**Kick-off: clip-on microphone for woodwinds**

Clarinet and oboe players on stage need a small microphone that rides on the instrument and feeds their belt-pack transmitter. Stand microphones lose them when they move.

**Fit**
- Bodies from 22 to 50 mm in diameter. Nothing hard may touch the wood.
- Fitted by hand. The microphone comes off by hand while its mount stays on the instrument.
- It reaches at least 110 mm from the mount and aims any way without refitting the mount.
- It keeps its aim under a 2 N sideways push. A harder sideways knock moves it aside and breaks nothing.

**Size and mass**
- Microphone with its breath protection: at most 25 mm diameter and 55 mm long. Bare microphone: at most 20 g.
- Everything on the instrument, without cable: at most 100 g.

**Sound**
- Sound from behind at least 10 dB down to 5 kHz, against feedback.
- Even within 5 dB either way from 150 Hz to 15 kHz at playing distance.
- Clean at 130 dB sound pressure. Key clatter must not reach it through the mount.

**Interfaces and surroundings**
- Transmitter: 5 V bias, 1 mA at most, four-pin locking plug.
- Our stock cable: 3.2 mm, two cores and a shield. A tug must not reach the soldered joints.
- -10 to 60 °C, damp breath.

**Business**
- 20,000 a year, at a factory cost of 45 euros or less with cable.
- We make small microphones from metal and plastic parts. We have no plant for making film, cloth or foam, and only one bench of people trained for capsule work.

**Design reasoning**

## What a 2 N push asks of everything below it

The microphone sits at the end of a lever. At 110 mm, 2 N is 0.22 N m at the mount. A harder knock must find one part that yields harmlessly, so I rank the joints: the arm gives first, and the swivel and the grip on the wood must outlast it.

## Choices that set the layout

| Question | Chosen | Alternative and why it loses |
|---|---|---|
| Grip on 22 to 50 mm | Strap and saddle | Sprung jaws: 28 mm of travel. At only 1 N/mm, 44 N on the thinnest body becomes 72 N on the thickest |
| Arm | Friction-wound gooseneck | Ball joint: an 8 mm ball at friction 0.3 needs 0.22 / (0.3 x 0.004) = 183 N of clamping, and aims only at its joint |
| Arm to mount | Octagonal peg and thumbscrew | Round peg: turning is held by screw friction alone, so a lightly tightened screw slips |
| Mount material | Moulded PC-ABS | Machined aluminium: cycle time on every piece, against the 45 euro aim; 20,000 a year pays for moulds |
| Capsule | Our own electret stack | Bought two-wire cartridge: cheaper, but its gain stage and rear sound path are fixed, and those decide the 130 dB and the rejection |

## An arm that yields before the mount

The bought tube is 6 mm in diameter and holds 0.35 N m. With 88.2 mm of it free, the microphone's axis lies 129.5 mm from the swivel axis. A push on top of the foam acts 130.5 mm from the tube's root, so the neck gives at 0.35 / 0.1305 = 2.7 N.

The swivel must hold more. Four disc springs press the head's rim on a polyester washer with 186 N, at a mean radius of 9.4 mm. At friction 0.28 that is 0.49 N m, or 3.5 N at the same place. Without springs, 186 N stretches the M3 bolt by under 0.003 mm, and the first creep of the plastic would free the joint. The springs are squeezed 4 x 0.15 = 0.6 mm, so 0.05 mm of creep costs about 8% of the load. Bolt and nut turn with the head, so swivelling does not loosen them.

The peg is 6.5 mm across flats and enters 10.5 mm. Its flats give eight positions and the swivel fills in between. The M4 thumbscrew runs in a steel plate whose thrust lands on the head's wall, so it cannot be jacked out.

A sharply bent neck brings the push nearer its root and gives later. But a sideways push on top of a cradle ring always acts 42.5 mm from the neck's upper end, so the neck gives there by 0.35 / 0.0425 = 8.2 N at the latest. A ring 1.3 mm thick should yield at 4 to 5 N, so the rings are 2.1 mm thick and stand at least 4 x 2.1 x 2.1 / (1.3 x 1.3) = 10.4 N at room temperature. They are 0.2 mm proud of the foam, so they too need the arm's soft skin.

## Holding wood without marking it

A sideways push that bends the neck twists the saddle with about 2.7 x 0.1405 = 0.38 N m. Four rubber feet lie 14.4 mm from its centre. At friction 0.6 they need 0.38 / (0.0144 x 0.6) = 44 N, or 22 N in each leg of the strap, which is a hand pull. Pushes that tip or roll the saddle are to be tested.

The feet keep a 22 mm body 2.1 mm off the plastic. The tape's hooks and loops are on its outer face only; the tail folds round a bar and grips that face anywhere. A rubber pad is sewn inside the loop.

## Keeping key noise and cable tugs out

Two rings hold the windscreen, and the foam alone holds the microphone. Its 5.8 mm wall is squeezed to 3 mm inside the rings. Two clips carry the cable 11.5 mm beside the neck, with a slack loop above them. Inside the microphone, a crimped brass tail takes the pull before the solder does.

## A capsule that hears forwards

Sound reaches the film's back through three side ports of 76 mm2 together, a fine mesh and a felt disc. The way round the case is worth about 15 mm, so the inner path must delay sound by 0.015 / 343 = 44 microseconds. The felt provides most of that, and also damps the 0.004 mm film. Wide ports keep the air in them from ringing.

A 0.05 mm spacer sets the air gap. A wave washer holds the stack with 17 N and is pressed in by 0.25 mm, far more than the parts' thermal growth.

The output is an estimated 4.6 mV/Pa. At 130 dB (63 Pa) that is 0.29 V rms, or 0.41 V peak. A JFET source follower idling at 1.3 V or more leaves room for it.

## Pieces and how they are made

| Pieces | Material | Process and what it asks |
|---|---|---|
| Saddle, swivel base, socket head, cradle | PC-ABS | Injection moulded: walls near 2 mm, cored from hidden sides, draft |
| Cable clips, insulating sleeve | Acetal | Straight-pull moulds, lead-ins on snaps |
| Feet, bushing | EPDM | Compression moulded |
| Pad | EPDM | Cut from strip |
| Strap | Self-gripping tape | Hot-cut, sewn |
| Base elbow | Zinc | Die cast, neck seat drilled, painted |
| Case, rear body, ferrule, support, lock and joint rings | Brass C360 | Turned: stock drills, chamfers; the four threaded pieces share M10.5 x 0.5 |
| Shield cup | Brass C260 | Turned; ductile enough to crimp |
| Thumbscrew | Brass C260 | Cold headed, thread rolled, nickel plated |
| Insert | Steel | Blanked, tapped, zinc plated |
| Backplate, diaphragm ring | Brass C260 | Stamped, lapped flat |
| Contact leaf | Phosphor bronze | Stamped, formed, gold plated |
| Spacer, friction washer; damper | PET; felt | Die-cut |
| Board | FR4 | Reflowed in panels, varnished |

We buy the neck tube, foam, wire cloth, metallised film, charged foil, springs, M3 fasteners, cable and plug. Film, cloth and foam are beyond our plant.

## Building it with one capsule bench

1. Capsule bench: bond film to ring and foil to backplate. Press support, felt and backplate into the sleeve. Load the case and run the lock ring down until it touches, then half a turn more. Spring in the side mesh. The capsule can now be handled as one unit.
2. Snap the bushing into the rear body, and thread both and the shield cup on the cable. Solder the leads and board, crimp the cup in the open, slide the rear body over it, fit the joint ring and screw on the capsule.
3. Bond the neck into elbow and ferrule, and the ferrule into the cradle. Snap on the clips.
4. Put bolt, insert and thumbscrew in the head. Stack saddle, swivel base, friction washer and head, add washer and disc springs from below, and set the swivel's friction with the locknut.
5. Bond the feet and sew the strap. Push in foam and microphone, clip in the cable and plug in the neck.

## Check against the brief

The model still lacks two changes: the soft skin on the arm, which this table calls for, and a keeper for the strap's loose end.

| Target | Verdict |
|---|---|
| 22 to 50 mm bodies | Met: closes on an estimated 19 to 58 mm |
| Nothing hard on the wood | Met at the mount: 2.1 mm clear at the worst size, before the rubber squeezes. Missed by the arm, which can be bent or knocked onto the wood: tube, clips, ferrule and cradle must get a soft skin before release, at the cost of some weight and wider clips. Its thickness, how it bends with the tube and how the clips grip over it are to be worked out. Until then the player must keep the bent arm off the wood |
| By hand, mount stays on | Met: one turn of the thumbscrew frees the peg |
| 110 mm reach, any aim | Reach met: 129.5 mm with the neck straight. Aim: the swivel turns fully and the neck bends; to be tested |
| Holds 2 N | Neck met at 2.7 N; swivel friction and grip on the wood to be tested. How far the push tilts the microphone in its foam is to be worked out from the foam's stiffness |
| Knock breaks nothing | Cradle rings met by calculation at room temperature only: they stand 10.4 N sideways, and the neck gives by 8.2 N however it is bent. PC-ABS weakens towards 60 °C, so their hot strength must be worked out before release, and the rings thickened if it falls below 8.2 N. All else to be tested, also with the neck bent |
| 25 x 55 mm | Met: 22 x 49.3 mm with the cable bushing |
| 20 g; 100 g | Estimated 17.6 g and about 75 g; to be weighed |
| Rejection, evenness, 130 dB, key noise | To be tested on built capsules |
| 5 V, 1 mA | Estimated 0.27 to 0.64 mA; to be tested |
| Cable and plug | Cable met: 3.2 mm, two cores and a shield. The plug has four pins and locks, but its HR10 pattern and pin order must be checked with the buyer against the transmitter |
| Tug kept off the solder | To be tested |
| -10 to 60 °C, damp | To be tested |
| 45 euros | Not costed; served by moulded mount parts, one shared thread and catalogue springs and fasteners |
| 20,000 a year, one capsule bench | Not shown: time per capsule must be measured and set against the bench's yearly hours |

Weak spots, all accepted except the loose tape end:
- The cradle's front ring should yield at little more than 10 N at its top. The neck gives first at room temperature, but the ring needs support while foam is pushed in.
- The peg has 0.2 mm of play at the socket's floor and 0.38 mm at its mouth, from draft. The thumbscrew takes it up.
- On bodies of 30 mm and less, a tape end hangs loose and could foul the keys. This one stays open: the strap needs a keeper for that end, which isn't in the model yet.
- Felt must be chosen by air flow, lot by lot.
- I expect a 4 dB dip near 8.5 kHz and only 2 to 4 dB of rejection from 8 to 12 kHz.
- The sleeve's moulding gate must be trimmed flush, with 0.2 mm to the case.

design.py (build123d, millimetres) builds the pieces and their assembly, and ends with product, the parts list, where each made piece names the folder of its shop programs. Its other words: bodies: what moves as one, the first standing still; joins: how the copies of a body hold; joints: a tree, each at 0 in the pose drawn; after: joints that move first; holds_by: the pair that keeps a setting, or hand, or load; flexible: thin and springy; stops: copies that meet at the end of a range; cables: drawn only; order: each copy with the way it comes from, and how far; show: about six seconds of the product at work; stands: false if it is held, hung or bolted down; mounted: what a wall, door or bench holds; comes_out: pulls right out; in_place: wound, tied or threaded where it sits; yearly: how many are made in a year; spec: the ratings, loads, sizes and flows of such a product; turn: leaves its place by turning. Part 1 of 2:

FILE: design.py
"""Strap-mounted gooseneck microphone for woodwinds."""
from math import cos, radians, sin, sqrt, tan

from build123d import *


DRAFT, WALL = 1, 2
SLOPE = tan(radians(DRAFT))
BASE = (Align.CENTER, Align.CENTER, Align.MIN)

# Saddle: z points away from the instrument, x along it
SADDLE_L, SADDLE_W, SADDLE_H, SADDLE_EDGE = 33, 38, 11, 1.8
STEP_1_D, STEP_1_TOP, STEP_2_D, STEP_2_TOP = 26, 15.5, 21, 19
POST_D, POST_FLATS, POST_TOP = 19.5, 15.5, 27
GUSSET_W, GUSSET_ROOT, GUSSET_TIP = 3.5, 14.2, 11
SLOT_L, SLOT_W, BAR_T, BAR_H = 27, 2.5, 3, 10
BAR_Y, SLOT_Y = (SADDLE_W - BAR_T) / 2, (SADDLE_W - SLOT_W) / 2 - BAR_T
ARCH_R, ARCH_H = 24, 4.5
FOOT_D, FOOT_H, FOOT_EDGE = 7, 3.2, 2.2
FOOT_SEAT, FOOT_HOLE, FOOT_STEM = 1.2, 4.4, 4
FEET = GridLocations(23.6, 16.6, 2, 2)

# Swivel
CONE_D, CONE_H, WAIST_D, RIM_R, SEAM = 23.5, 5.3, 20.5, 0.7, 0.5
LUG_X, LUG_D, LUG_DROP, LUG_PITCH = 12.6, 1.8, 3, 1.4
HEAD_D, HEAD_H, HEAD_EDGE, SCREW_Z = 24, 17, 4, 10.5
NUT_SEAT, BOLT_HOLE, KEY_D, KEYS = 23.5, 3.4, 3, Locations((1.5, 6), (1.5, -6))
HUB_D, HUB_DROP, PILOT_D, PILOT_L, PILOT_BORE, PLAY = 11, 3, 6.1, 4.2, 6.4, 0.2
WEB_T, WEB_R, FRICTION_D, FRICTION_BORE = 1.2, 7.5, 20, 11.3
WASHER_T, BOLT_D, BOLT_AF, BOLT_HEAD, BOLT_L = 0.5, 3, 5.5, 2, 25  # M3 pivot set
SPRINGS, SPRING_D, SPRING_T, SPRING_H, WASHER_BORE = 4, 8, 0.4, 0.45, 3.2  # disc springs as fitted
PEG_AF, SOCKET_L = 6.5, 10.5
INSERT_W, INSERT_T, INSERT_ABOVE, INSERT_BELOW, INSERT_SEAT = 7, 3, 4, 10.3, 7.9
KNOB_D, KNOB_H, KNOB_EDGE, DISH_D, DISH_DEPTH, KNURLS, KNURL_DEPTH = 11, 4, 0.6, 8.4, 0.8, 40, 0.35
SCREW_D, SCREW_PITCH, SCREW_L, TIP_D, RUN_OUT = 4, 0.7, 10, 3, 1.1  # M4
SHANK_D = SCREW_D - 0.65 * SCREW_PITCH
SCREW_AXIS = Pos(0, 0, SCREW_Z) * Rot(90, 0, 0)
SPRING_SEAT = NUT_SEAT - WASHER_T
SOCKET_FLOOR = HEAD_H - SOCKET_L
BOLT_SEAT = SOCKET_FLOOR - BOLT_HEAD - PLAY

# Gooseneck
NECK_D, RIB_PITCH, RIB_DEPTH, LINK_RIBS = 6, 1.8, 0.2, [6, 6, 7, 8, 8, 8, 6]
FITTING_D, ELBOW_BELOW, ELBOW_ABOVE, ELBOW_GAP, FERRULE_L = 7, 7.5, 10, 1, 13.5
TAIL_D, TAIL_L, TAIL_HOLE, FITTING_BORE, SPIGOT_D, SPIGOT_L, SPIGOT_HOLE = 5.2, 8, 5.4, 4, 5.8, 6, 6.1
PEG_L = SOCKET_L + ELBOW_GAP + FITTING_D / 2
CABLE_D = 3.2
CLIP_H, CLIP_RING, CLIP_EYE, CLIP_SPAN, PIP_D, PIP_H = 4.8, 10.8, 7, 11.5, 2, 0.4
CLIP_WAIST = (CLIP_RING / 2 + CLIP_SPAN - CLIP_EYE / 2) / 2
NECK_MOUTH, CABLE_MOUTH, NECK_LIP, CABLE_LIP, CLIP_BEAD = 5.5, 2.5, 1, 0.7, 5.85

# Cradle and windscreen
BOSS_D, BOSS_H, SPINE_L, SPINE_T = 9.2, 7.7, 38.5, 2.6
RING_D, RING_BORE, RING_W, RING_PITCH, RING_BACK = 22.4, 18.2, 3, 20, 8
MIC_HEIGHT = BOSS_H + WALL / 2 + RING_BORE / 2
FOAM_L, FOAM_D, FOAM_WAIST, FOAM_NOSE = 44.5, 22, 19.6, 11.5
FOAM_FRONT, FOAM_BORE = 5, 10.4

# Microphone, z from its front face
MIC_D, MIC_L, MIC_BORE, CASE_L, END_WALL = 12.2, 37.8, 10, 16, 0.8
THREAD_D, THREAD_PITCH, TAP_LEAD, MOUTH_D = 10.5, 0.5, 2, 10.6  # M10.5 x 0.5
SLIT_W, SLITS = 1.5, [(-2.2, 4), (0, 6.5), (2.2, 4)]  # front slits as (y, length)
PORT_W, PORT_X, PORTS = 3, 3.7, 3  # rear sound ports, between the cradle's rings
RECESS_D, RECESS_Z, RECESS_L, MESH_T, SIDE_MESH_ARC = 10.6, 9, 4, 0.15, 355
STACK_D, ACTIVE_D, RING_Z, RING_T = 9.8, 7.2, 2, 0.5
FILM_T, AIR_GAP, ELECTRET_T = 0.004, 0.05, 0.025
PLATE_D, PLATE_T, VENT_D, VENT_R = 8, 0.7, 1, 2.25
DAMPER_D, DAMPER_T, CUP_D, CUP_DEPTH, STEM_D = 6.2, 2, 6.4, 1.7, 2.5
SLEEVE_HOLE, SLEEVE_BORE, GATE_X = 6.2, PLATE_D - 0.06, 4.75
WAVE_D, WAVE_BORE, WAVE_T, WAVE_H = 9.5, 7, 0.15, 0.5  # wave washer as fitted
LOCK_L, LOCK_BORE, SPANNER_R = 1.8, 5, 3.75
JOINT_L, JOINT_BORE, TOMMY_Z, BOARD_T = 6, 8.1, 1.5, 0.8
WIRE_PADS = [(1.8, -2.3), (-1.8, -2.3), (0, -2.8)]  # bias, audio, shield
LEAF_T, LEAF_W, LEAF_R, LEAF_X, LEAF_KNEE, LEAF_H, LEAF_PRELOAD = 0.15, 2, 0.6, 3.4, 2.2, 3.2, 0.45
SHIELD_D, SHIELD_L, BODY_BORE, SEAT_L = 9.9, 5, 9.3, 1
CRIMP_D, CRIMP_L, CRIMP_BORE, CRIMPED_BORE = 4.8, 6, 3.6, 2.7
WIRE_ENDS = [(0.5, 0), (-0.5, 0), (0, -CRIMP_BORE / 2)]
BUSH_HOLE, FLANGE_D, FLANGE_T = 5.5, 8, 1.5
BUSH_L, BUSH_TIP = 6.5, 4.8
PLATE_VENTS, SUPPORT_VENTS, SPANNER_HOLES = PolarLocations(VENT_R, 6), PolarLocations(VENT_R, 4), PolarLocations(SPANNER_R, 2)
FILM_Z = RING_Z + RING_T
ELECTRET_Z = FILM_Z + FILM_T + AIR_GAP
PLATE_Z = ELECTRET_Z + ELECTRET_T
SUPPORT_Z = PLATE_Z + PLATE_T
SUPPORT_H = CUP_DEPTH + END_WALL
SLEEVE_Z = SUPPORT_Z + SUPPORT_H
LOCK_Z = SLEEVE_Z + END_WALL + WAVE_H
PORT_Z = RECESS_Z + RECESS_L / 2
CASE_THREAD_Z, BODY_THREAD = round(LOCK_Z - TAP_LEAD), JOINT_L / 2 + TAP_LEAD
BOARD_Z = CASE_L + JOINT_L / 2
SUPPORT_L = BOARD_Z - LEAF_H + LEAF_PRELOAD - SUPPORT_Z
BODY_L = MIC_L - CASE_L
BODY_SHOULDER = JOINT_L / 2 + BOARD_T + SHIELD_L
BODY_RECESS = (RECESS_D, BODY_SHOULDER + SEAT_L, BODY_L - END_WALL - 0.4)  # diameter, from, to
LEAF = [(0, LEAF_T / 2, 0), (LEAF_X, LEAF_T / 2, LEAF_R), (LEAF_X, LEAF_KNEE, LEAF_R), (-1, LEAF_H - LEAF_T / 2, 0)]

# Strap: centre lines as corners (x, y, radius)
STRAP_W, STRAP_T, PAD_W = 20, 1, 10
PLY = STRAP_T + 0.02
LOOP_L, TIP_R, BELLY_R, SPREAD, SEAM_X, LAP = 68, 8, 30, 24, -47, 10
OUTER_Y, INNER_Y = BAR_Y + (BAR_T + PLY) / 2, BAR_Y - (BAR_T + PLY) / 2
FOLD_X, FOLD_R, KNEE_X, RUN_Y = BAR_H + 2.2, 1.5, -4, PLY - OUTER_Y
LAP_X = KNEE_X - (OUTER_Y - INNER_Y - PLY / cos(radians(SPREAD))) / tan(radians(SPREAD))
BELLY_Y = INNER_Y + (LOOP_L + KNEE_X) * tan(radians(SPREAD))
STRAP = [(LAP_X - LAP * cos(radians(SPREAD)), OUTER_Y + LAP * sin(radians(SPREAD)), 0), (LAP_X, OUTER_Y, 5),
         (FOLD_X, OUTER_Y, FOLD_R), (FOLD_X, INNER_Y, FOLD_R), (KNEE_X, INNER_Y, 5),
         (-LOOP_L, BELLY_Y, BELLY_R), (-LOOP_L, -OUTER_Y, TIP_R),
         (FOLD_X, -OUTER_Y, FOLD_R), (FOLD_X, -INNER_Y, FOLD_R), (KNEE_X, -INNER_Y, 5), (LAP_X, RUN_Y, 5), (LAP_X - LAP, RUN_Y, 0)]
PAD = [(SEAM_X + 4, RUN_Y, 0), (PLY - LOOP_L, RUN_Y, TIP_R - PLY), (PLY - LOOP_L, -3, 0)]
STITCHES = [*[(SEAM_X + x, -OUTER_Y - PLY / 2, STRAP_W) for x in (-0.5, 0.5)],  # rows as (x, y, width of the tape)
            *[(LAP_X - x, RUN_Y + PLY / 2, STRAP_W) for x in (3, LAP - 2)], (1.5 * PLY - LOOP_L, -6, PAD_W)]

AXIS_HEIGHT, STRAP_DROOP, SWIVEL, BEARING = 65, 9, 10, 26
LEANS = [0, 4, 9, 15, 19, 23, 26]
CLIP_SEATS = [(2, 3), (5, 5)]  # length of the neck, and how many ribs up it
SLACK, HANGS = (23, 6, 30), (76, 1, 35)  # the cable's loop, from the upper clip, and its free run
PLUG_D, PLUG_X = 11.5, 103

# Outsides of the turned pieces as (diameter, z)
CASE = [(MIC_D - 0.8, 0), (MIC_D, 0.4), (MIC_D, CASE_L)]
BODY = [(MIC_D, 0), (MIC_D, BODY_L - 0.7), (MIC_D - 1.4, BODY_L)]
SUPPORT = [(PLATE_D, 0), (PLATE_D, SUPPORT_H - 0.3), (PLATE_D - 0.6, SUPPORT_H), (STEM_D, SUPPORT_H), (STEM_D, SUPPORT_L)]
SHIELD = [(SHIELD_D, 0), (SHIELD_D, SHIELD_L)]
FERRULE = [(FITTING_D - 0.4, 0), (FITTING_D, 0.2), (FITTING_D, FERRULE_L), (SPIGOT_D, FERRULE_L),
           (SPIGOT_D, FERRULE_L + SPIGOT_L - 0.4), (SPIGOT_D - 0.6, FERRULE_L + SPIGOT_L)]
KNOB_PROFILE = [(SHANK_D, 0), (KNOB_D - 1, 0), (KNOB_D + 0.2, KNOB_EDGE), (KNOB_D + 0.2, KNOB_H - KNOB_EDGE), (KNOB_D - 1, KNOB_H),
                (DISH_D, KNOB_H), (DISH_D - 1.2, KNOB_H - DISH_DEPTH)]
KNURL = [tuple(Vector(KNOB_D / 2 - k % 2 * KNURL_DEPTH, 0).rotate(Axis.Z, 180 * k / KNURLS))[:2] for k in range(2 * KNURLS)]


def threaded_ring(length):
    return [(THREAD_D - 0.7, 0), (THREAD_D, 0.35), (THREAD_D, length - 0.35), (THREAD_D - 0.7, length)]


def turned(outside, *bores):
    """A round piece from its outside, less bores (diameter, from z, to z)."""
    with BuildPart() as piece:
        with BuildSketch(Plane.XZ):
            with BuildLine():
                Polyline((0, outside[0][1]), *[(d / 2, z) for d, z in outside], (0, outside[-1][1]), close=True)
            make_face()
        revolve()
        for d, start, end in bores:
            with Locations((0, 0, start)):
                Cylinder(d / 2, end - start, align=BASE, mode=Mode.SUBTRACT)
    return piece.part


def disc(d, thickness, bore=0):
    with BuildPart() as piece:
        with BuildSketch():
            Circle(d / 2)
            if bore:
                Circle(bore / 2, mode=Mode.SUBTRACT)
        extrude(amount=thickness)
    return piece.part


def flare(width, length, angle):
    """An outline that widens along y by angle on each side."""
    far = width / 2 + length * tan(radians(angle))
    return Face(Wire.make_polygon([(-width / 2, 0), (width / 2, 0), (far, length), (-far, length)]))


def band(corners, thickness, width):
    """A strip, upright along z, that follows a centre line."""
    with BuildPart() as piece:
        with BuildLine() as centre:
            FilletPolyline(*[c[:2] for c in corners], radius=[c[2] for c in corners[1:-1]])
        with BuildSketch(Plane(corners[0][:2], x_dir=(0, 0, 1), z_dir=Vector(corners[1][:2]) - Vector(corners[0][:2]))):
            Rectangle(width, thickness)
        sweep(path=centre.wire())
    return piece.part


def post(inset, start, end):
    """The saddle's post, round with two flats, or its hollow."""
    with BuildPart() as piece:
        with BuildSketch(Plane.XY.offset(start)):
            Circle(POST_D / 2 - inset)
            Rectangle(POST_FLATS - 2 * inset, 2 * POST_D, mode=Mode.INTERSECT)
        extrude(amount=end - start, taper=DRAFT)
    return piece.part


def make_saddle():
    with BuildPart() as saddle:
        with BuildSketch():
            RectangleRounded(SADDLE_L, SADDLE_W, 5)
        extrude(amount=SADDLE_H, taper=DRAFT)
        fillet(saddle.edges().group_by(Axis.Z)[0] + saddle.edges().group_by(Axis.Z)[-1], SADDLE_EDGE)
        for d, start, end in ((STEP_1_D, SADDLE_H, STEP_1_TOP), (STEP_2_D, STEP_1_TOP, STEP_2_TOP)):
            add(turned([(d, start), (d - 2 * SLOPE * (end - start), end)]))
            fillet(saddle.edges().group_by(Axis.Z)[-1], 1.5)
        add(post(0, STEP_1_TOP, POST_TOP))
        fillet(saddle.edges().group_by(Axis.Z)[-1], 1.2)
        for z, reach, width in ((SADDLE_H - 0.5, GUSSET_ROOT, GUSSET_W), (POST_TOP - 0.2, GUSSET_TIP, GUSSET_W - 0.6)):
            with BuildSketch(Plane.XY.offset(z)):  # gusset
                RectangleRounded(reach, width, 1, align=(Align.MIN, Align.CENTER))
        loft(ruled=True)
        # hollow underside
        with BuildSketch():
            RectangleRounded(SADDLE_L - 2 * WALL, 2 * (SLOT_Y - WALL) - SLOT_W, 3)
        extrude(amount=SADDLE_H - WALL, taper=DRAFT, mode=Mode.SUBTRACT)
        add(turned([(STEP_1_D - 2 * WALL, SADDLE_H - WALL), (STEP_1_D - 2 * WALL - 0.4, STEP_1_TOP - WALL)]), mode=Mode.SUBTRACT)
        add(turned([(STEP_2_D - 2 * WALL, STEP_1_TOP - WALL), (STEP_2_D - 2 * WALL - 0.2, STEP_2_TOP - WALL)]), mode=Mode.SUBTRACT)
        add(post(WALL, STEP_1_TOP - WALL, NUT_SEAT), mode=Mode.SUBTRACT)
        with Locations((0, 0, ARCH_H - ARCH_R)):
            Cylinder(ARCH_R, 2 * SADDLE_L, rotation=(0, 90, 0), mode=Mode.SUBTRACT)
        with Locations(*FEET):  # the feet's bosses stand out of the arch
            add(turned([(FOOT_D, FOOT_SEAT), (FOOT_D + 0.3, SADDLE_H - 1)]))
            add(turned([(FOOT_HOLE, FOOT_SEAT), (FOOT_HOLE - 0.15, SADDLE_H - WALL)]), mode=Mode.SUBTRACT)
        # strap slots, and the lowered bars beside them
        with BuildSketch():
            with GridLocations(0, 2 * SLOT_Y, 1, 2):
                RectangleRounded(SLOT_L, SLOT_W, 0.8)
        extrude(amount=SADDLE_H, taper=-DRAFT / 2, mode=Mode.SUBTRACT)
        with BuildSketch(Plane.XY.offset(BAR_H)):
            with GridLocations(0, 2 * BAR_Y, 1, 2):
                Rectangle(SLOT_L - 2, BAR_T + SLOT_W)
        extrude(amount=SADDLE_H - BAR_H, taper=-10, mode=Mode.SUBTRACT)
        # pivot bearing and keys
        with Locations((0, 0, POST_TOP)):
            CounterBoreHole(BOLT_HOLE / 2, PILOT_BORE / 2, HUB_DROP + PILOT_L - CONE_H - SEAM + 0.5, POST_TOP - NUT_SEAT)
        with Locations((0, 0, POST_TOP)), Locations(*KEYS):
            Cone(KEY_D / 2, KEY_D / 2 - 0.05, WALL - 0.3, align=BASE)
    return saddle.part


def make_foot():
    """Its stem is bonded in the saddle and takes the side thrust; the feet keep a 19 mm tube 1.9 off the plastic."""
    stem = [(FOOT_HOLE - PLAY, 0), (FOOT_HOLE - PLAY, FOOT_STEM - 0.5), (FOOT_HOLE - 1, FOOT_STEM)]
    with BuildPart() as foot:
        add(turned([(FOOT_D, -FOOT_H), (FOOT_D, 0), *stem]))
        fillet(foot.edges().sort_by(Axis.Z)[0], FOOT_EDGE)
    return foot.part


def make_strap():
    """Self-gripping tape, hooks and loops woven into its outer face, opened to its widest. Its eye is sewn round the near bar;
    the tail folds back round the far one and grips anywhere on the loop."""
    return band(STRAP, STRAP_T, STRAP_W)


def make_pad():
    return band(PAD, STRAP_T, PAD_W)


def make_swivel_base():
    with BuildPart() as cone:
        add(turned([(CONE_D - RIM_R, 0), (CONE_D, RIM_R), (WAIST_D, CONE_H)]))
        fillet(cone.edges().filter_by(GeomType.CIRCLE).sort_by(Axis.Z)[0], RIM_R)
        with Locations((LUG_X, 0)), GridLocations(0, LUG_PITCH, 1, 3):  # ribbed lug over the gusset
            add(turned([(LUG_D - 0.8, -LUG_DROP), (LUG_D - 0.1, 0.5 - LUG_DROP), (LUG_D, RIM_R), (LUG_D - 0.9, 2 * RIM_R)]))
        with BuildSketch(Plane.XY.offset(0.1)):
            with Locations((LUG_X - LUG_D / 2, 0)):
                Rectangle(LUG_D, 2 * LUG_D)
        extrude(amount=1.5 * RIM_R)
        add(turned([(WAIST_D - 3.4, WALL), (WAIST_D - 3.2, CONE_H)]), mode=Mode.SUBTRACT)
        Hole(PILOT_BORE / 2)
        with Locations(*KEYS):
            Hole((KEY_D + PLAY) / 2)
    return cone.part


def head_hollow():
    """What is cored out of the head from below: a ring between webs, and the insert's slot."""
    with BuildPart() as hollow:
        add(turned([(WAIST_D - 2.8, 0), (WAIST_D - 3.2, HEAD_H - WALL)]))
        add(turned([(HUB_D, 0), (HUB_D + 0.4, HEAD_H - WALL)]), mode=Mode.SUBTRACT)
        fillet(hollow.edges().group_by(Axis.Z)[-1], WALL / 2)
        with BuildSketch(Plane.XY.offset(SEAM)):
            with PolarLocations(WEB_R, 3, 0, 270):
                Rectangle(HEAD_D / 4, WEB_T)
            with Locations((0, -INSERT_SEAT)):
                Rectangle(INSERT_W + 3, HEAD_D / 2)
        extrude(amount=HEAD_H, taper=-DRAFT / 2, mode=Mode.SUBTRACT)
        with BuildSketch(Plane.XY.offset(SCREW_Z + INSERT_ABOVE + PLAY)):
            with Locations((0, -INSERT_SEAT)):
                Rectangle(INSERT_W + PLAY, INSERT_T + PLAY, align=(Align.CENTER, Align.MIN))
        extrude(amount=SCREW_Z + INSERT_ABOVE + PLAY + HUB_DROP, dir=(0, 0, -1), taper=-DRAFT / 2)
    return hollow.part


def screw_hole():
    """The thumbscrew's clearance hole along z, from the socket outward."""
    return turned([(SCREW_D + 0.4, PEG_AF / 2 - 0.5), (SCREW_D + 1.2, 2 * HEAD_D)])


def make_socket_head():
    with BuildPart() as head:
        with BuildSketch(Plane.XZ) as section:
            with BuildLine():
                Spline((WAIST_D / 2, 0), (HEAD_D / 2, SCREW_Z), tangents=[(0.3, 1), (SLOPE, 1)])
                Polyline((HEAD_D / 2, SCREW_Z), (HEAD_D / 2 - 0.2, HEAD_H), (0, HEAD_H), (0, 0), (WAIST_D / 2, 0))
            make_face()
            fillet(section.vertices().group_by(Axis.Y)[-1].sort_by(Axis.X)[-1], HEAD_EDGE)
        revolve()
        pilot_end = -HUB_DROP - PILOT_L  # hub and pilot
        add(turned([(PILOT_D - 0.8, pilot_end), (PILOT_D - 0.08, pilot_end + 0.4), (PILOT_D, -HUB_DROP), (HUB_D - 0.1, -HUB_DROP), (HUB_D, 0)]))
        add(head_hollow(), mode=Mode.SUBTRACT)
        with BuildSketch(Plane.XY.offset(SOCKET_FLOOR)):  # octagonal socket
            RegularPolygon((PEG_AF + PLAY) / 2, 8, major_radius=False, rotation=22.5)
        extrude(amount=SOCKET_L, taper=-DRAFT / 2, mode=Mode.SUBTRACT)
        with BuildSketch(Plane.XY.offset(BOLT_SEAT)):  # keys the head of the ISO 4017 M3 bolt
            RegularPolygon(BOLT_AF / 2 + 0.05, 6, major_radius=False)
        extrude(amount=BOLT_HEAD + PLAY, mode=Mode.SUBTRACT)
        add(turned([(BOLT_HOLE + 0.1, pilot_end), (BOLT_HOLE - 0.15, BOLT_SEAT)]), mode=Mode.SUBTRACT)
        add(SCREW_AXIS * screw_hole(), mode=Mode.SUBTRACT)
    return head.part


def make_insert():
    """A tapped plate in the head's slot, shut in by the friction washer; the screw's thrust presses it on the head's wall."""
    with BuildPart() as insert:
        with BuildSketch():
            with Locations((0, INSERT_ABOVE)):
                RectangleRounded(INSERT_W, INSERT_ABOVE + INSERT_BELOW, INSERT_T / 2, align=(Align.CENTER, Align.MAX))
        extrude(amount=INSERT_T)
        Hole(SCREW_D / 2)
    return insert.part

def make_thumbscrew():
    shank = [(TIP_D, -SCREW_L), (SCREW_D, 0.5 - SCREW_L), (SCREW_D, -RUN_OUT), (SHANK_D, -RUN_OUT)]
    with BuildPart() as screw:
        add(turned(shank + KNOB_PROFILE))
        with BuildSketch():
            Polygon(*KNURL, align=None)
        extrude(amount=SCREW_L, both=True, mode=Mode.INTERSECT)
    return screw.part


def drill_hole(d, depth):
    """A drilled hole with its 118 degree point, from z = 0 up."""
    return turned([(d, 0), (d, depth), (0.1, depth + (d - 0.1) / 2 * tan(radians(31)))])

def make_base_elbow(drilled=True):
    with BuildPart() as elbow:
        add(turned([(FITTING_D, -ELBOW_BELOW), (FITTING_D, ELBOW_ABOVE)]))
        fillet(elbow.edges().sort_by(Axis.Z)[0], 0.6)
        add(Rot(0, -90, 0) * turned([(PEG_AF - 1, 0), (PEG_AF - 1, PEG_L - SOCKET_L)]))
        with BuildSketch(Plane.YZ.offset(-PEG_L)):
            RegularPolygon(PEG_AF / 2, 8, major_radius=False, rotation=22.5)
        extrude(amount=SOCKET_L)
        chamfer(elbow.edges().group_by(Axis.X)[0], 0.4)
        # cored from both ends
        add(turned([(FITTING_BORE - 0.6, WALL - ELBOW_BELOW), (FITTING_BORE + 0.6, ELBOW_ABOVE)]), mode=Mode.SUBTRACT)
        add(Rot(0, -90, 0) * turned([(2.8, PEG_L - SOCKET_L + 0.5), (3.6, PEG_L)]), mode=Mode.SUBTRACT)
        if drilled:
            add(Pos(0, 0, ELBOW_ABOVE) * Rot(180, 0, 0) * drill_hole(TAIL_HOLE, TAIL_L + 0.3), mode=Mode.SUBTRACT)
    return elbow.part


def make_neck_length(k):
    """One bought gooseneck tube with rolled ends, drawn in short lengths so that it bends."""
    r, length = NECK_D / 2, LINK_RIBS[k] * RIB_PITCH
    with BuildPart() as link:
        with BuildSketch(Plane.XZ):
            with BuildLine():
                for z in (rib * RIB_PITCH for rib in range(LINK_RIBS[k])):
                    ThreePointArc((r - RIB_DEPTH, z), (r, z + RIB_PITCH / 2), (r - RIB_DEPTH, z + RIB_PITCH))
                Polyline((r - RIB_DEPTH, length), (0, length), (0, 0), (r - RIB_DEPTH, 0))
            make_face()
        revolve()
        if k == 0:
            add(turned([(TAIL_D, -TAIL_L), (TAIL_D, 0)]))
        else:
            Sphere(r - RIB_DEPTH + 0.02, mode=Mode.SUBTRACT)
            Cylinder(NECK_D, 2, mode=Mode.SUBTRACT)
        if k == len(LINK_RIBS) - 1:
            add(turned([(TAIL_D, length), (TAIL_D, length + TAIL_L)]))
        else:
            with Locations((0, 0, length)):
                Sphere(r - RIB_DEPTH, arc_size1=0, align=Align.NONE)
    return link.part


def make_ferrule():
    """The neck's rolled end is bonded in its bore; the knurl that keys the epoxy in the cradle's boss is drawn smooth."""
    with BuildPart() as ferrule:
        add(turned(FERRULE, (FITTING_BORE, 0, FERRULE_L + SPIGOT_L)))
        add(drill_hole(TAIL_HOLE, TAIL_L + 0.3), mode=Mode.SUBTRACT)
    return ferrule.part


def make_cable_clip():
    with BuildPart() as clip:
        with BuildSketch():
            Circle(CLIP_RING / 2)
            with Locations((CLIP_SPAN + 0.3, 0)):
                RectangleRounded(CLIP_EYE, CLIP_EYE - 0.6, 2.5)
            with Locations((CLIP_WAIST, 0)):
                Rectangle(5, 4.4)
                with BuildSketch(mode=Mode.PRIVATE) as grip:  # faceted finger grip
                    Rectangle(2.4, 7)
                    chamfer(grip.vertices(), 0.6)
                add(grip.sketch)
            # both mouths flare to lead the neck and the cable in
            with Locations((0, NECK_LIP)):
                add(flare(NECK_MOUTH, CLIP_RING, 10), mode=Mode.SUBTRACT)
            with Locations((CLIP_SPAN, 0)):
                Circle(CABLE_D / 2 - 0.15, mode=Mode.SUBTRACT)
            with Locations((CLIP_SPAN + CABLE_LIP, 0)):
                add(flare(CABLE_MOUTH, CLIP_EYE, 8), rotation=-90, mode=Mode.SUBTRACT)
        extrude(amount=CLIP_H / 2, both=True)
        with Locations((CLIP_WAIST, 0, -CLIP_H / 2)):  # the waist is cored from above, and has a pip below
            add(turned([(PIP_D - 0.1, WALL / 2), (PIP_D, CLIP_H)]), mode=Mode.SUBTRACT)
            add(turned([(PIP_D - 0.2, -PIP_H), (PIP_D, 0)]))
        bore, bead = NECK_D - 0.08, RIB_PITCH / 4  # the bead sits between two ribs of the neck
        add(turned([(bore, -CLIP_H), (bore, -bead), (CLIP_BEAD, 0), (bore, bead), (bore, CLIP_H)]), mode=Mode.SUBTRACT)
    return clip.part


def make_cradle():
    spine_x, tip_x = (BOSS_D - SPINE_L) / 2, BOSS_D - SPINE_L
    with BuildPart() as cradle:
        with BuildSketch(Plane.YZ.offset(tip_x)) as crown:  # the spine and its tip are crowned for strength and draft
            with Locations((0, BOSS_H - WALL / 2)):
                Ellipse(0.7 * BOSS_D, SPINE_T / 2)
        extrude(amount=SPINE_L)
        revolve(split(crown.sketch, Plane.XZ, mode=Mode.PRIVATE), Axis((tip_x, 0, 0), (0, 0, -1)), 180)
        with BuildSketch():
            with Locations((spine_x, 0)):
                SlotOverall(SPINE_L, BOSS_D - 0.1)
        extrude(amount=2 * BOSS_H, mode=Mode.INTERSECT)
        add(turned([(BOSS_D - 0.4, 0), (BOSS_D, 0.2), (BOSS_D, BOSS_H - 0.8), (BOSS_D - 0.8, BOSS_H - 0.4)]))
        add(turned([(SPIGOT_HOLE + 0.1, 0), (SPIGOT_HOLE, SPIGOT_L + 0.4)]), mode=Mode.SUBTRACT)  # clears the knurl's crests
        for x in (-RING_BACK, -RING_BACK - RING_PITCH):
            with BuildSketch(Plane.XZ.shift_origin((x, 0, MIC_HEIGHT))):
                with BuildLine():
                    ThreePointArc((-RING_W / 2, RING_D / 2 - 0.4), (0, RING_D / 2), (RING_W / 2, RING_D / 2 - 0.4))
                    Polyline((RING_W / 2, RING_D / 2 - 0.4), (RING_W / 2 + 0.05, RING_BORE / 2),
                             (-RING_W / 2 - 0.05, RING_BORE / 2), (-RING_W / 2, RING_D / 2 - 0.4))
                make_face()
            revolve(axis=Axis((0, 0, MIC_HEIGHT), (1, 0, 0)))
    return cradle.part


def make_windscreen():
    """A plain barrel of open-cell foam when free; drawn as the rings pinch it, to half its wall over the microphone."""
    r, waist, half = FOAM_D / 2, FOAM_WAIST / 2, RING_W / 2
    front, rear = FOAM_NOSE, FOAM_NOSE + RING_PITCH
    with BuildPart() as foam:
        with BuildSketch(Plane.XZ):
            with BuildLine():
                Spline((0, 0), (r - 5, 0.9), (r - 1.7, 3.4), (r - 0.4, 7.3), (waist, front - half), tangents=[(1, 0), (-1, 0.8)])
                Line((waist, front - half), (waist, front + half))
                Spline((waist, front + half), (r - 0.4, front + 3.6), (r, (front + rear) / 2), (r - 0.4, rear - 3.6), (waist, rear - half))
                Line((waist, rear - half), (waist, rear + half))
                Spline((waist, rear + half), (r - 0.5, rear + 4), (r - 1.4, FOAM_L - 3.2), (r - 4.2, FOAM_L))
                Polyline((r - 4.2, FOAM_L), (FOAM_BORE / 2, FOAM_L), (FOAM_BORE / 2, FOAM_FRONT), (0, FOAM_FRONT), (0, 0))
            make_face()
        revolve()
    return foam.part


def thread_mouth(z, inward):
    """The countersink that starts an M10.5 thread."""
    return turned([(MOUTH_D, z), (THREAD_D, z + inward * (MOUTH_D - THREAD_D) / 2)])


def make_capsule_case():
    """Painted outside only: its step, as wide as the diaphragm's ring, and its thread carry the ground."""
    with BuildPart() as case:
        add(turned(CASE, (ACTIVE_D, END_WALL, CASE_L), (MIC_BORE, RING_Z, CASE_L), (THREAD_D, CASE_THREAD_Z, CASE_L),
                   (RECESS_D, RECESS_Z, RECESS_Z + RECESS_L)))
        add(thread_mouth(CASE_L, -1), mode=Mode.SUBTRACT)
        with BuildSketch():
            for y, length in SLITS:
                with Locations((0, y)):
                    SlotOverall(length, SLIT_W)
        extrude(amount=END_WALL, mode=Mode.SUBTRACT)
        with Locations((0, 0, PORT_Z)), PolarLocations(PORT_X + MIC_D / 2, PORTS):
            Box(MIC_D, MIC_D, PORT_W, mode=Mode.SUBTRACT)
    return case.part


def make_front_mesh():
    return disc(ACTIVE_D - PLAY, MESH_T)


def make_side_mesh():
    """Springs open into the case's recess, its split behind a web; it screens the ports and damps the air that rings in them."""
    with BuildPart() as mesh:
        with BuildSketch(Plane.XZ):
            with Locations((RECESS_D / 2, 0)):
                Rectangle(MESH_T, RECESS_L - PLAY, align=(Align.MAX, Align.CENTER))
        revolve(revolution_arc=SIDE_MESH_ARC)
    return mesh.part


def make_diaphragm_ring():
    return disc(STACK_D, RING_T, ACTIVE_D)


def make_diaphragm():
    """The ring is bonded to the gilded side of the sheet while a weighted frame stretches it to 15 N/m; the film is trimmed last."""
    return disc(STACK_D, FILM_T)


def make_spacer():
    return disc(STACK_D, AIR_GAP, ACTIVE_D)


def pierced(piece, places):
    with BuildPart() as part:
        add(piece)
        with Locations(*places):
            Hole(VENT_D / 2)
    return part.part


def make_electret():
    """Its fixed charge polarises the air gap."""
    return pierced(disc(PLATE_D, ELECTRET_T), PLATE_VENTS)


def make_backplate():
    return pierced(disc(PLATE_D, PLATE_T), PLATE_VENTS)


def make_damper():
    """Microfibre felt, 1 MPa s/m2 as squeezed in the support's cup: it damps the film and delays the sound from the ports."""
    return disc(DAMPER_D, DAMPER_T)


def make_backplate_support():
    return pierced(turned(SUPPORT, (CUP_D, 0, CUP_DEPTH)), SUPPORT_VENTS)


def make_insulating_sleeve():
    """Holds support, damper and backplate as one unit, centred and clear of the case."""
    skirt = SUPPORT_H + PLATE_T - 0.2
    with BuildPart() as sleeve:
        add(turned([(STACK_D + 0.05, -skirt), (STACK_D - 0.05, END_WALL)], (SLEEVE_HOLE, 0, END_WALL)))
        add(turned([(PLATE_D + PLAY, -skirt), (SLEEVE_BORE, PLAY - skirt), (SLEEVE_BORE, 0)]), mode=Mode.SUBTRACT)
        split(bisect_by=Plane((GATE_X, 0, 0), z_dir=(1, 0, SLOPE)), keep=Keep.BOTTOM)  # a flat keeps the gate's stub off the case
    return sleeve.part


def make_wave_washer():
    """Pressed 0.25 flatter than it is free, it keeps 17 N on the stack in heat and cold, and the lock ring slips on it."""
    rise = (WAVE_H - WAVE_T) / 2
    rims = [Edge.make_spline([Vector(d / 2, 0, rise * (1 + cos(radians(3 * a)))).rotate(Axis.Z, a) for a in range(0, 360, 15)], periodic=True)
            for d in (WAVE_D, WAVE_BORE)]
    with BuildPart() as washer:
        extrude(Face.make_surface_from_curves(*rims), WAVE_T, dir=(0, 0, 1))
    return washer.part


def make_lock_ring():
    """Run down with a pin spanner until it meets the wave washer, then half a turn more."""
    return pierced(turned(threaded_ring(LOCK_L), (LOCK_BORE, 0, LOCK_L)), SPANNER_HOLES)


def make_joint_ring():
    """Tightened on the board by a bar through its cross hole; thread lock keeps it there when the capsule is unscrewed."""
    with BuildPart() as ring:
        add(turned(threaded_ring(JOINT_L), (JOINT_BORE, 0, JOINT_L)))
        with Locations((0, 0, TOMMY_Z)):
            Cylinder(VENT_D / 2, MIC_D, rotation=(0, 90, 0), mode=Mode.SUBTRACT)
    return ring.part


def make_board():
    """JFET source follower; its bare rim grounds the joint ring, and through that the case and diaphragm."""
    return disc(STACK_D, BOARD_T)


def make_contact_leaf():
    """Soldered to the gate's pad and drawn free; the support's stem presses its tip in by the preload, with 0.4 N."""
    return band(LEAF, LEAF_T, LEAF_W)


def make_shield_cup(waist=CRIMPED_BORE):
    """Carries the board. Its tail is crimped to a waist on the jacket and the folded-back braid, and takes the pull."""
    end = SHIELD_L + CRIMP_L
    bore = [(CRIMP_BORE, SHIELD_L), (waist, SHIELD_L + 1), (waist, end - 1), (CRIMP_BORE, end)]
    tail = [(sqrt(CRIMP_D ** 2 - CRIMP_BORE ** 2 + d ** 2), z) for d, z in bore]
    with BuildPart() as cup:
        add(turned(SHIELD + tail, (JOINT_BORE, 0, SHIELD_L - END_WALL)))
        add(turned([(CRIMP_BORE, 0), *bore]), mode=Mode.SUBTRACT)
    return cup.part


def make_rear_body():
    """Recessed behind the shield cup's seat, which keeps the microphone light on its neck."""
    with BuildPart() as body:
        add(turned(BODY, (THREAD_D, 0, BODY_THREAD), (MIC_BORE, 0, BODY_SHOULDER), (BODY_BORE, 0, BODY_L - END_WALL), BODY_RECESS,
                   (BUSH_HOLE, 0, BODY_L)))
        add(thread_mouth(0, 1), mode=Mode.SUBTRACT)
    return body.part


def make_bushing():
    """Sheathes the cable from the crimp to the tail; its groove snaps into the body's end wall."""
    start, end = BODY_SHOULDER + CRIMP_L + PLAY + END_WALL - BODY_L, END_WALL + BUSH_L
    inside = [(BUSH_TIP, start), (BUSH_TIP + 0.3, -FLANGE_T), (FLANGE_D, -FLANGE_T), (FLANGE_D, 0), (BUSH_HOLE + 0.1, 0)]
    outside = [(BUSH_HOLE + 0.1, END_WALL), (BUSH_HOLE + 1, END_WALL), (BUSH_HOLE + 1, END_WALL + 0.4), (BUSH_TIP + 0.3, end - 3), (BUSH_TIP, end)]
    return turned(inside + outside, (CABLE_D - 0.2, start, end))


def hexagon(height, bore=0):
    with BuildPart() as piece:
        with BuildSketch():
            RegularPolygon(BOLT_AF / 2, 6, major_radius=False)
        extrude(amount=height)
        if bore:
            Hole(bore / 2)
    return piece.part


def make_pivot_bolt():
    return hexagon(BOLT_HEAD) + turned([(BOLT_D, -BOLT_L), (BOLT_D, 0)])


def make_locknut():
    """Run down on the disc springs until the head swivels at 0.5 N m, so that the neck bends first; it then turns with the bolt."""
    return hexagon(2.4, BOLT_D) + turned([(5.2, 2.4), (4.4, 4)], (BOLT_D, 0, 4))


def make_washer():
    return disc(7, WASHER_T, WASHER_BORE)


def make_disc_spring():
    """Two pairs stand rim to rim, so that their 0.6 of travel outlasts the plastic's creep."""
    with BuildPart() as spring:
        with BuildSketch(Plane.XZ):
            Polygon((SPRING_D / 2, 0), (SPRING_D / 2, SPRING_T), (WASHER_BORE / 2, SPRING_H), (WASHER_BORE / 2, SPRING_H - SPRING_T), align=None)
        revolve()
    return spring.part


def make_friction_washer():
    """Lies in the seam, between the rims of head and swivel base."""
    return disc(FRICTION_D, SEAM, FRICTION_BORE)


def make_plug():
    """Four-pin push-pull plug of the HR10 pattern."""
    with BuildPart() as plug:
        add(turned([(5, 0), (8, 10), (10, 10), (10, 20), (PLUG_D, 21), (PLUG_D, 31), (7, 31), (7, 35)], (5.6, 30, 35)))
        with Locations((0, 0, 30)), PolarLocations(1.5, 4):
            Cylinder(0.3, 4, align=BASE)
    return plug.part


# Places
MOUNT = Pos(0, 0, AXIS_HEIGHT) * Rot(0, 90, 0)
LOOP = Pos(BAR_H, 0, AXIS_HEIGHT + 2) * Rot(0, -STRAP_DROOP, 0) * Pos(-BAR_H, 0, 0)
HEAD = MOUNT * Pos(0, 0, POST_TOP + CONE_H + SEAM) * Rot(0, 0, -SWIVEL)
KNOB = HEAD * SCREW_AXIS * Pos(0, 0, PEG_AF / 2 + SCREW_L)
ELBOW = HEAD * Pos(0, 0, SOCKET_FLOOR + PEG_L) * Rot(0, -90, 0)
LINKS = [ELBOW * Pos(0, 0, ELBOW_ABOVE) * Rot(0, 0, BEARING)]
for ribs, below, above in zip(LINK_RIBS, LEANS, LEANS[1:]):
    LINKS.append(LINKS[-1] * Pos(0, 0, ribs * RIB_PITCH) * Rot(0, below - above, 0))
TIP = LINKS[-1] * Pos(0, 0, LINK_RIBS[-1] * RIB_PITCH)
CLIPS = [LINKS[k] * Pos(0, 0, ribs * RIB_PITCH) * Rot(0, 0, -BEARING) for k, ribs in CLIP_SEATS]
CRADLE = TIP * Pos(0, 0, FERRULE_L)
FOAM = CRADLE * Pos(-RING_BACK - RING_PITCH - FOAM_NOSE, 0, MIC_HEIGHT) * Rot(0, 90, 0)
MIC = FOAM * Pos(0, 0, FOAM_FRONT)
CRIMP = MIC * Pos(0, 0, BOARD_Z + SHIELD_L)
PLUG = Pos(PLUG_X, 0, PLUG_D / 2) * Rot(0, 90, 0)


def in_mic(z):
    return MIC * Pos(0, 0, z)


def on_mount(z):
    return MOUNT * Pos(0, 0, z)

if __name__ == "__main__":
    foot, spring, clip = make_foot(), make_disc_spring(), make_cable_clip()
    assembly = Compound(children=[
        MOUNT * make_saddle(),  # Saddle-1
        *[on_mount(FOOT_SEAT) * place * foot for place in FEET],  # Foot
        LOOP * make_strap(),  # Strap-1
        LOOP * make_pad(),  # Pad-1
        on_mount(POST_TOP) * make_swivel_base(),  # Swivel base-1
        on_mount(POST_TOP + CONE_H) * make_friction_washer(),  # Friction washer-1
        HEAD * make_socket_head(),  # Socket head-1
        HEAD * Pos(0, 0, BOLT_SEAT) * make_pivot_bolt(),  # Pivot bolt-1
        on_mount(SPRING_SEAT) * make_washer(),  # Plain washer-1
        *[on_mount(SPRING_SEAT - (k + 1 - k % 2) * SPRING_H) * Rot(k % 2 * 180, 0, 0) * spring for k in range(SPRINGS)],  # Disc spring
        on_mount(SPRING_SEAT - SPRINGS * SPRING_H) * Rot(180, 0, 0) * make_locknut(),  # Locknut-1
        HEAD * SCREW_AXIS * Pos(0, 0, INSERT_SEAT - INSERT_T) * make_insert(),  # Insert-1
        KNOB * make_thumbscrew(),  # Thumbscrew-1
        ELBOW * make_base_elbow(),  # Base elbow-1
        LINKS[0] * make_neck_length(0),  # Neck A-1
        LINKS[1] * make_neck_length(1),  # Neck B-1
        LINKS[2] * make_neck_length(2),  # Neck C-1
        LINKS[3] * make_neck_length(3),  # Neck D-1
        LINKS[4] * make_neck_length(4),  # Neck E-1
        LINKS[5] * make_neck_length(5),  # Neck F-1
        LINKS[6] * make_neck_length(6),  # Neck G-1
        *[place * clip for place in CLIPS],  # Cable clip
        TIP * make_ferrule(),  # Ferrule-1
        CRADLE * make_cradle(),  # Cradle-1
        FOAM * make_windscreen(),  # Windscreen-1
        MIC * make_capsule_case(),  # Capsule case-1
        in_mic(END_WALL) * make_front_mesh(),  # Front mesh-1
        in_mic(RING_Z) * make_diaphragm_ring(),  # Diaphragm ring-1
        in_mic(FILM_Z) * make_diaphragm(),  # Diaphragm-1
        in_mic(FILM_Z + FILM_T) * make_spacer(),  # Spacer-1
        in_mic(ELECTRET_Z) * make_electret(),  # Electret-1
        in_mic(PLATE_Z) * make_backplate(),  # Backplate-1
        in_mic(SUPPORT_Z) * make_damper(),  # Damper-1
        in_mic(SUPPORT_Z) * make_backplate_support(),  # Backplate support-1
        in_mic(SLEEVE_Z) * make_insulating_sleeve(),  # Insulating sleeve-1
        in_mic(LOCK_Z - WAVE_H) * make_wave_washer(),  # Wave washer-1
        in_mic(LOCK_Z) * make_lock_ring(),  # Lock ring-1
        in_mic(PORT_Z) * Rot(0, 0, 180) * make_side_mesh(),  # Side mesh-1
        in_mic(BOARD_Z - JOINT_L) * make_joint_ring(),  # Joint ring-1
        in_mic(BOARD_Z) * Rot(-90, 0, 0) * make_contact_leaf(),  # Contact leaf-1
        in_mic(BOARD_Z) * make_board(),  # Board-1
        in_mic(BOARD_Z + BOARD_T) * make_shield_cup(),  # Shield cup-1
        in_mic(CASE_L) * make_rear_body(),  # Rear body-1
        in_mic(MIC_L - END_WALL) * make_bushing(),  # Bushing-1
        PLUG * make_plug(),  # Plug-1
    ])


def at(place, *point):
    return tuple((place * Pos(*point)).position) if point else tuple(place.position)


def way(place, *direction):
    return tuple(Vector(at(place, *(direction or (0, 0, 1)))) - place.position)


def back(place):
    return way(place, 0, 0, -1)

def made(name, material, finish, **more):
    return {name: {"folder": name.lower().replace(" ", "_"), "material": material, "finish": finish, **more}}


def thread(male, start, end, d=THREAD_D, pitch=THREAD_PITCH):
    return [{"male": male, "d": d, "pitch": pitch, "from": [0, 0, start], "to": [0, 0, end]}]


def put(copies, direction, travel):
    return {"put": copies.split(", "), "from": direction, "travel": travel}


BLACK, PAINT = "#1d1d1e plastic", "#202022 paint"
NECK = {"bought": "gooseneck tube 6 x 104, friction-wound, black sleeved, holds 0.35 N m", "material": "spring steel", "finish": PAINT, "grams": 2}
NECK_COPIES = [f"Neck {letter}-1" for letter in "ABCDEFG"]
WIRE_CLOTH = {"material": "stainless steel 304", "finish": "stainless steel"}
CASING, MEMBRANE = ["Capsule case-1", "Front mesh-1"], ["Diaphragm ring-1", "Diaphragm-1"]
PLATE, HOLDER = ["Backplate-1", "Electret-1"], ["Insulating sleeve-1", "Backplate support-1", "Damper-1"]
CLOSING = ["Wave washer-1", "Lock ring-1", "Side mesh-1"]
BOARD, HOUSING = ["Board-1", "Contact leaf-1"], ["Rear body-1", "Bushing-1"]
MICROPHONE = [*CASING, *MEMBRANE, "Spacer-1", *PLATE, *HOLDER, *CLOSING, *BOARD, *HOUSING, "Shield cup-1", "Joint ring-1"]
DISC_SPRINGS = [f"Disc spring-{k + 1}" for k in range(SPRINGS)]
CARRIED = {0: ["Base elbow-1"], CLIP_SEATS[0][0]: ["Cable clip-1"], CLIP_SEATS[1][0]: ["Cable clip-2"],
           len(LINKS) - 1: ["Ferrule-1", "Cradle-1", "Windscreen-1", *MICROPHONE]}
BENDS, TOP = range(1, len(LINKS)), f"neck {len(LINKS) - 1}"
OUT, IN = (1, 0, 0), (-1, 0, 0)

product = {
    "name": "Strap-mounted gooseneck instrument microphone",
    "yearly": 20000,
    "pieces": {
        **made("Saddle", "PC-ABS", BLACK),
        **made("Foot", "rubber EPDM", "black rubber"),
        **made("Strap", "fabric", "black fabric"),
        **made("Pad", "rubber EPDM", "black rubber"),
        **made("Swivel base", "PC-ABS", BLACK),
        **made("Socket head", "PC-ABS", BLACK),
        **made("Friction washer", "PET", "grey plastic"),
        **made("Insert", "steel DC01", "zinc steel", threads=thread(False, INSERT_T, 0, SCREW_D, SCREW_PITCH)),
        **made("Thumbscrew", "brass C260", "nickel", threads=thread(True, -SCREW_L, -RUN_OUT, SCREW_D, SCREW_PITCH)),
        **made("Base elbow", "zinc", PAINT),
        **made("Cable clip", "acetal (POM)", BLACK),
        **made("Ferrule", "brass C360", PAINT),
        **made("Cradle", "PC-ABS", BLACK),
        **made("Capsule case", "brass C360", PAINT, threads=thread(False, CASE_L, CASE_THREAD_Z)),
        **made("Diaphragm ring", "brass C260", "brass"),
        **made("Spacer", "PET", "#c0281e plastic"),
        **made("Backplate", "brass C260", "nickel"),
        **made("Damper", "felt", "white felt"),
        **made("Backplate support", "brass C360", "gold"),
        **made("Insulating sleeve", "acetal (POM)", "white plastic"),
        **made("Lock ring", "brass C360", "brass", threads=thread(True, 0, LOCK_L)),
        **made("Joint ring", "brass C360", "brass", threads=thread(True, 0, JOINT_L)),
        **made("Contact leaf", "phosphor bronze", "gold", flexible=True),
        **made("Board", "FR4", "green"),
        **made("Shield cup", "brass C260", "brass", set=True),
        **made("Rear body", "brass C360", PAINT, threads=thread(False, 0, BODY_THREAD)),
        **made("Bushing", "rubber EPDM", "black rubber"),
        "Windscreen": {"bought": "microphone windscreen 22 x 44.5, ground from reticulated polyurethane, 60 ppi, 7 kPa at 40%",
                       "material": "foam", "finish": "black foam"},
        "Diaphragm": {"bought": "gold-metallised polyester film 0.004, from the roll", "material": "PET", "finish": "gold"},
        "Electret": {"bought": "FEP electret foil 0.025, metallised back, pierced, charged to -60 V and aged",
                     "material": "metallised FEP", "finish": "white plastic"},
        "Front mesh": {"bought": "stainless wire cloth disc 7, 150 mesh", **WIRE_CLOTH},
        "Side mesh": {"bought": "stainless wire cloth sleeve 10.6 x 3.8, split, 200 x 600 Dutch twill, 110 Pa s/m", "flexible": True, **WIRE_CLOTH},
        "Wave washer": {"bought": "wave washer 9.5 x 7 x 0.15, 0.75 free, 17 N at 0.5", "material": "stainless spring steel 301",
                        "finish": "stainless steel", "flexible": True},
        "Pivot bolt": {"bought": f"ISO4017 M3x{BOLT_L}"},
        "Plain washer": {"bought": "ISO7089 M3"},
        "Disc spring": {"bought": "disc spring 8 x 3.2 x 0.4, 0.6 free, 186 N at 0.45", "material": "spring steel", "finish": "blackened steel"},
        "Locknut": {"bought": "ISO10511 M3"},
        **{copy[:-2]: NECK for copy in NECK_COPIES},
        "Plug": {"bought": "4-pin locking plug HR10, 5 V bias", "material": "zinc", "finish": "nickel", "grams": 9},
    },
    "bodies": {
        "mount": ["Saddle-1"],
        "head": ["Socket head-1", "Insert-1", "Pivot bolt-1", *DISC_SPRINGS, "Locknut-1"],
        "thumbscrew": ["Thumbscrew-1"],
        **{f"neck {k}": [copy, *CARRIED.get(k, [])] for k, copy in enumerate(NECK_COPIES)},
    },
    "joins": [
        *[[f"Foot-{k}", "Saddle-1", "glue"] for k in range(1, 5)],  # rubber-grade cyanoacrylate
        ["Strap-1", "Saddle-1", "sew"],  # sewn to itself round one bar, and closed by its hooks round the other
        ["Pad-1", "Strap-1", "sew"],
        ["Neck A-1", "Base elbow-1", "glue"], ["Neck G-1", "Ferrule-1", "glue"], ["Ferrule-1", "Cradle-1", "glue"],  # epoxy, on bare faces
        *[[f"Cable clip-{n}", NECK_COPIES[k], "snap"] for n, (k, _) in enumerate(CLIP_SEATS, 1)],
        ["Windscreen-1", "Cradle-1", "snap"],  # the foam swells out on both sides of each ring
        ["Rear body-1", "Windscreen-1", "press"],  # the stretched foam grips body and case, which pull out by hand
        ["Diaphragm ring-1", "Diaphragm-1", "glue"],  # conductive, on the stretching frame
        ["Electret-1", "Backplate-1", "glue"], ["Front mesh-1", "Capsule case-1", "glue"],  # conductive, cured cold
        ["Backplate support-1", "Insulating sleeve-1", "press"], ["Backplate-1", "Insulating sleeve-1", "press"],
        ["Contact leaf-1", "Board-1", "solder"], ["Bushing-1", "Rear body-1", "snap"],
        ["Board-1", "Shield cup-1", "solder"],  # by its rim, so that the joint ring can't twist it off its leads
        ["Lock ring-1", "Capsule case-1", "glue"], ["Joint ring-1", "Rear body-1", "glue"],  # thread lock
    ],
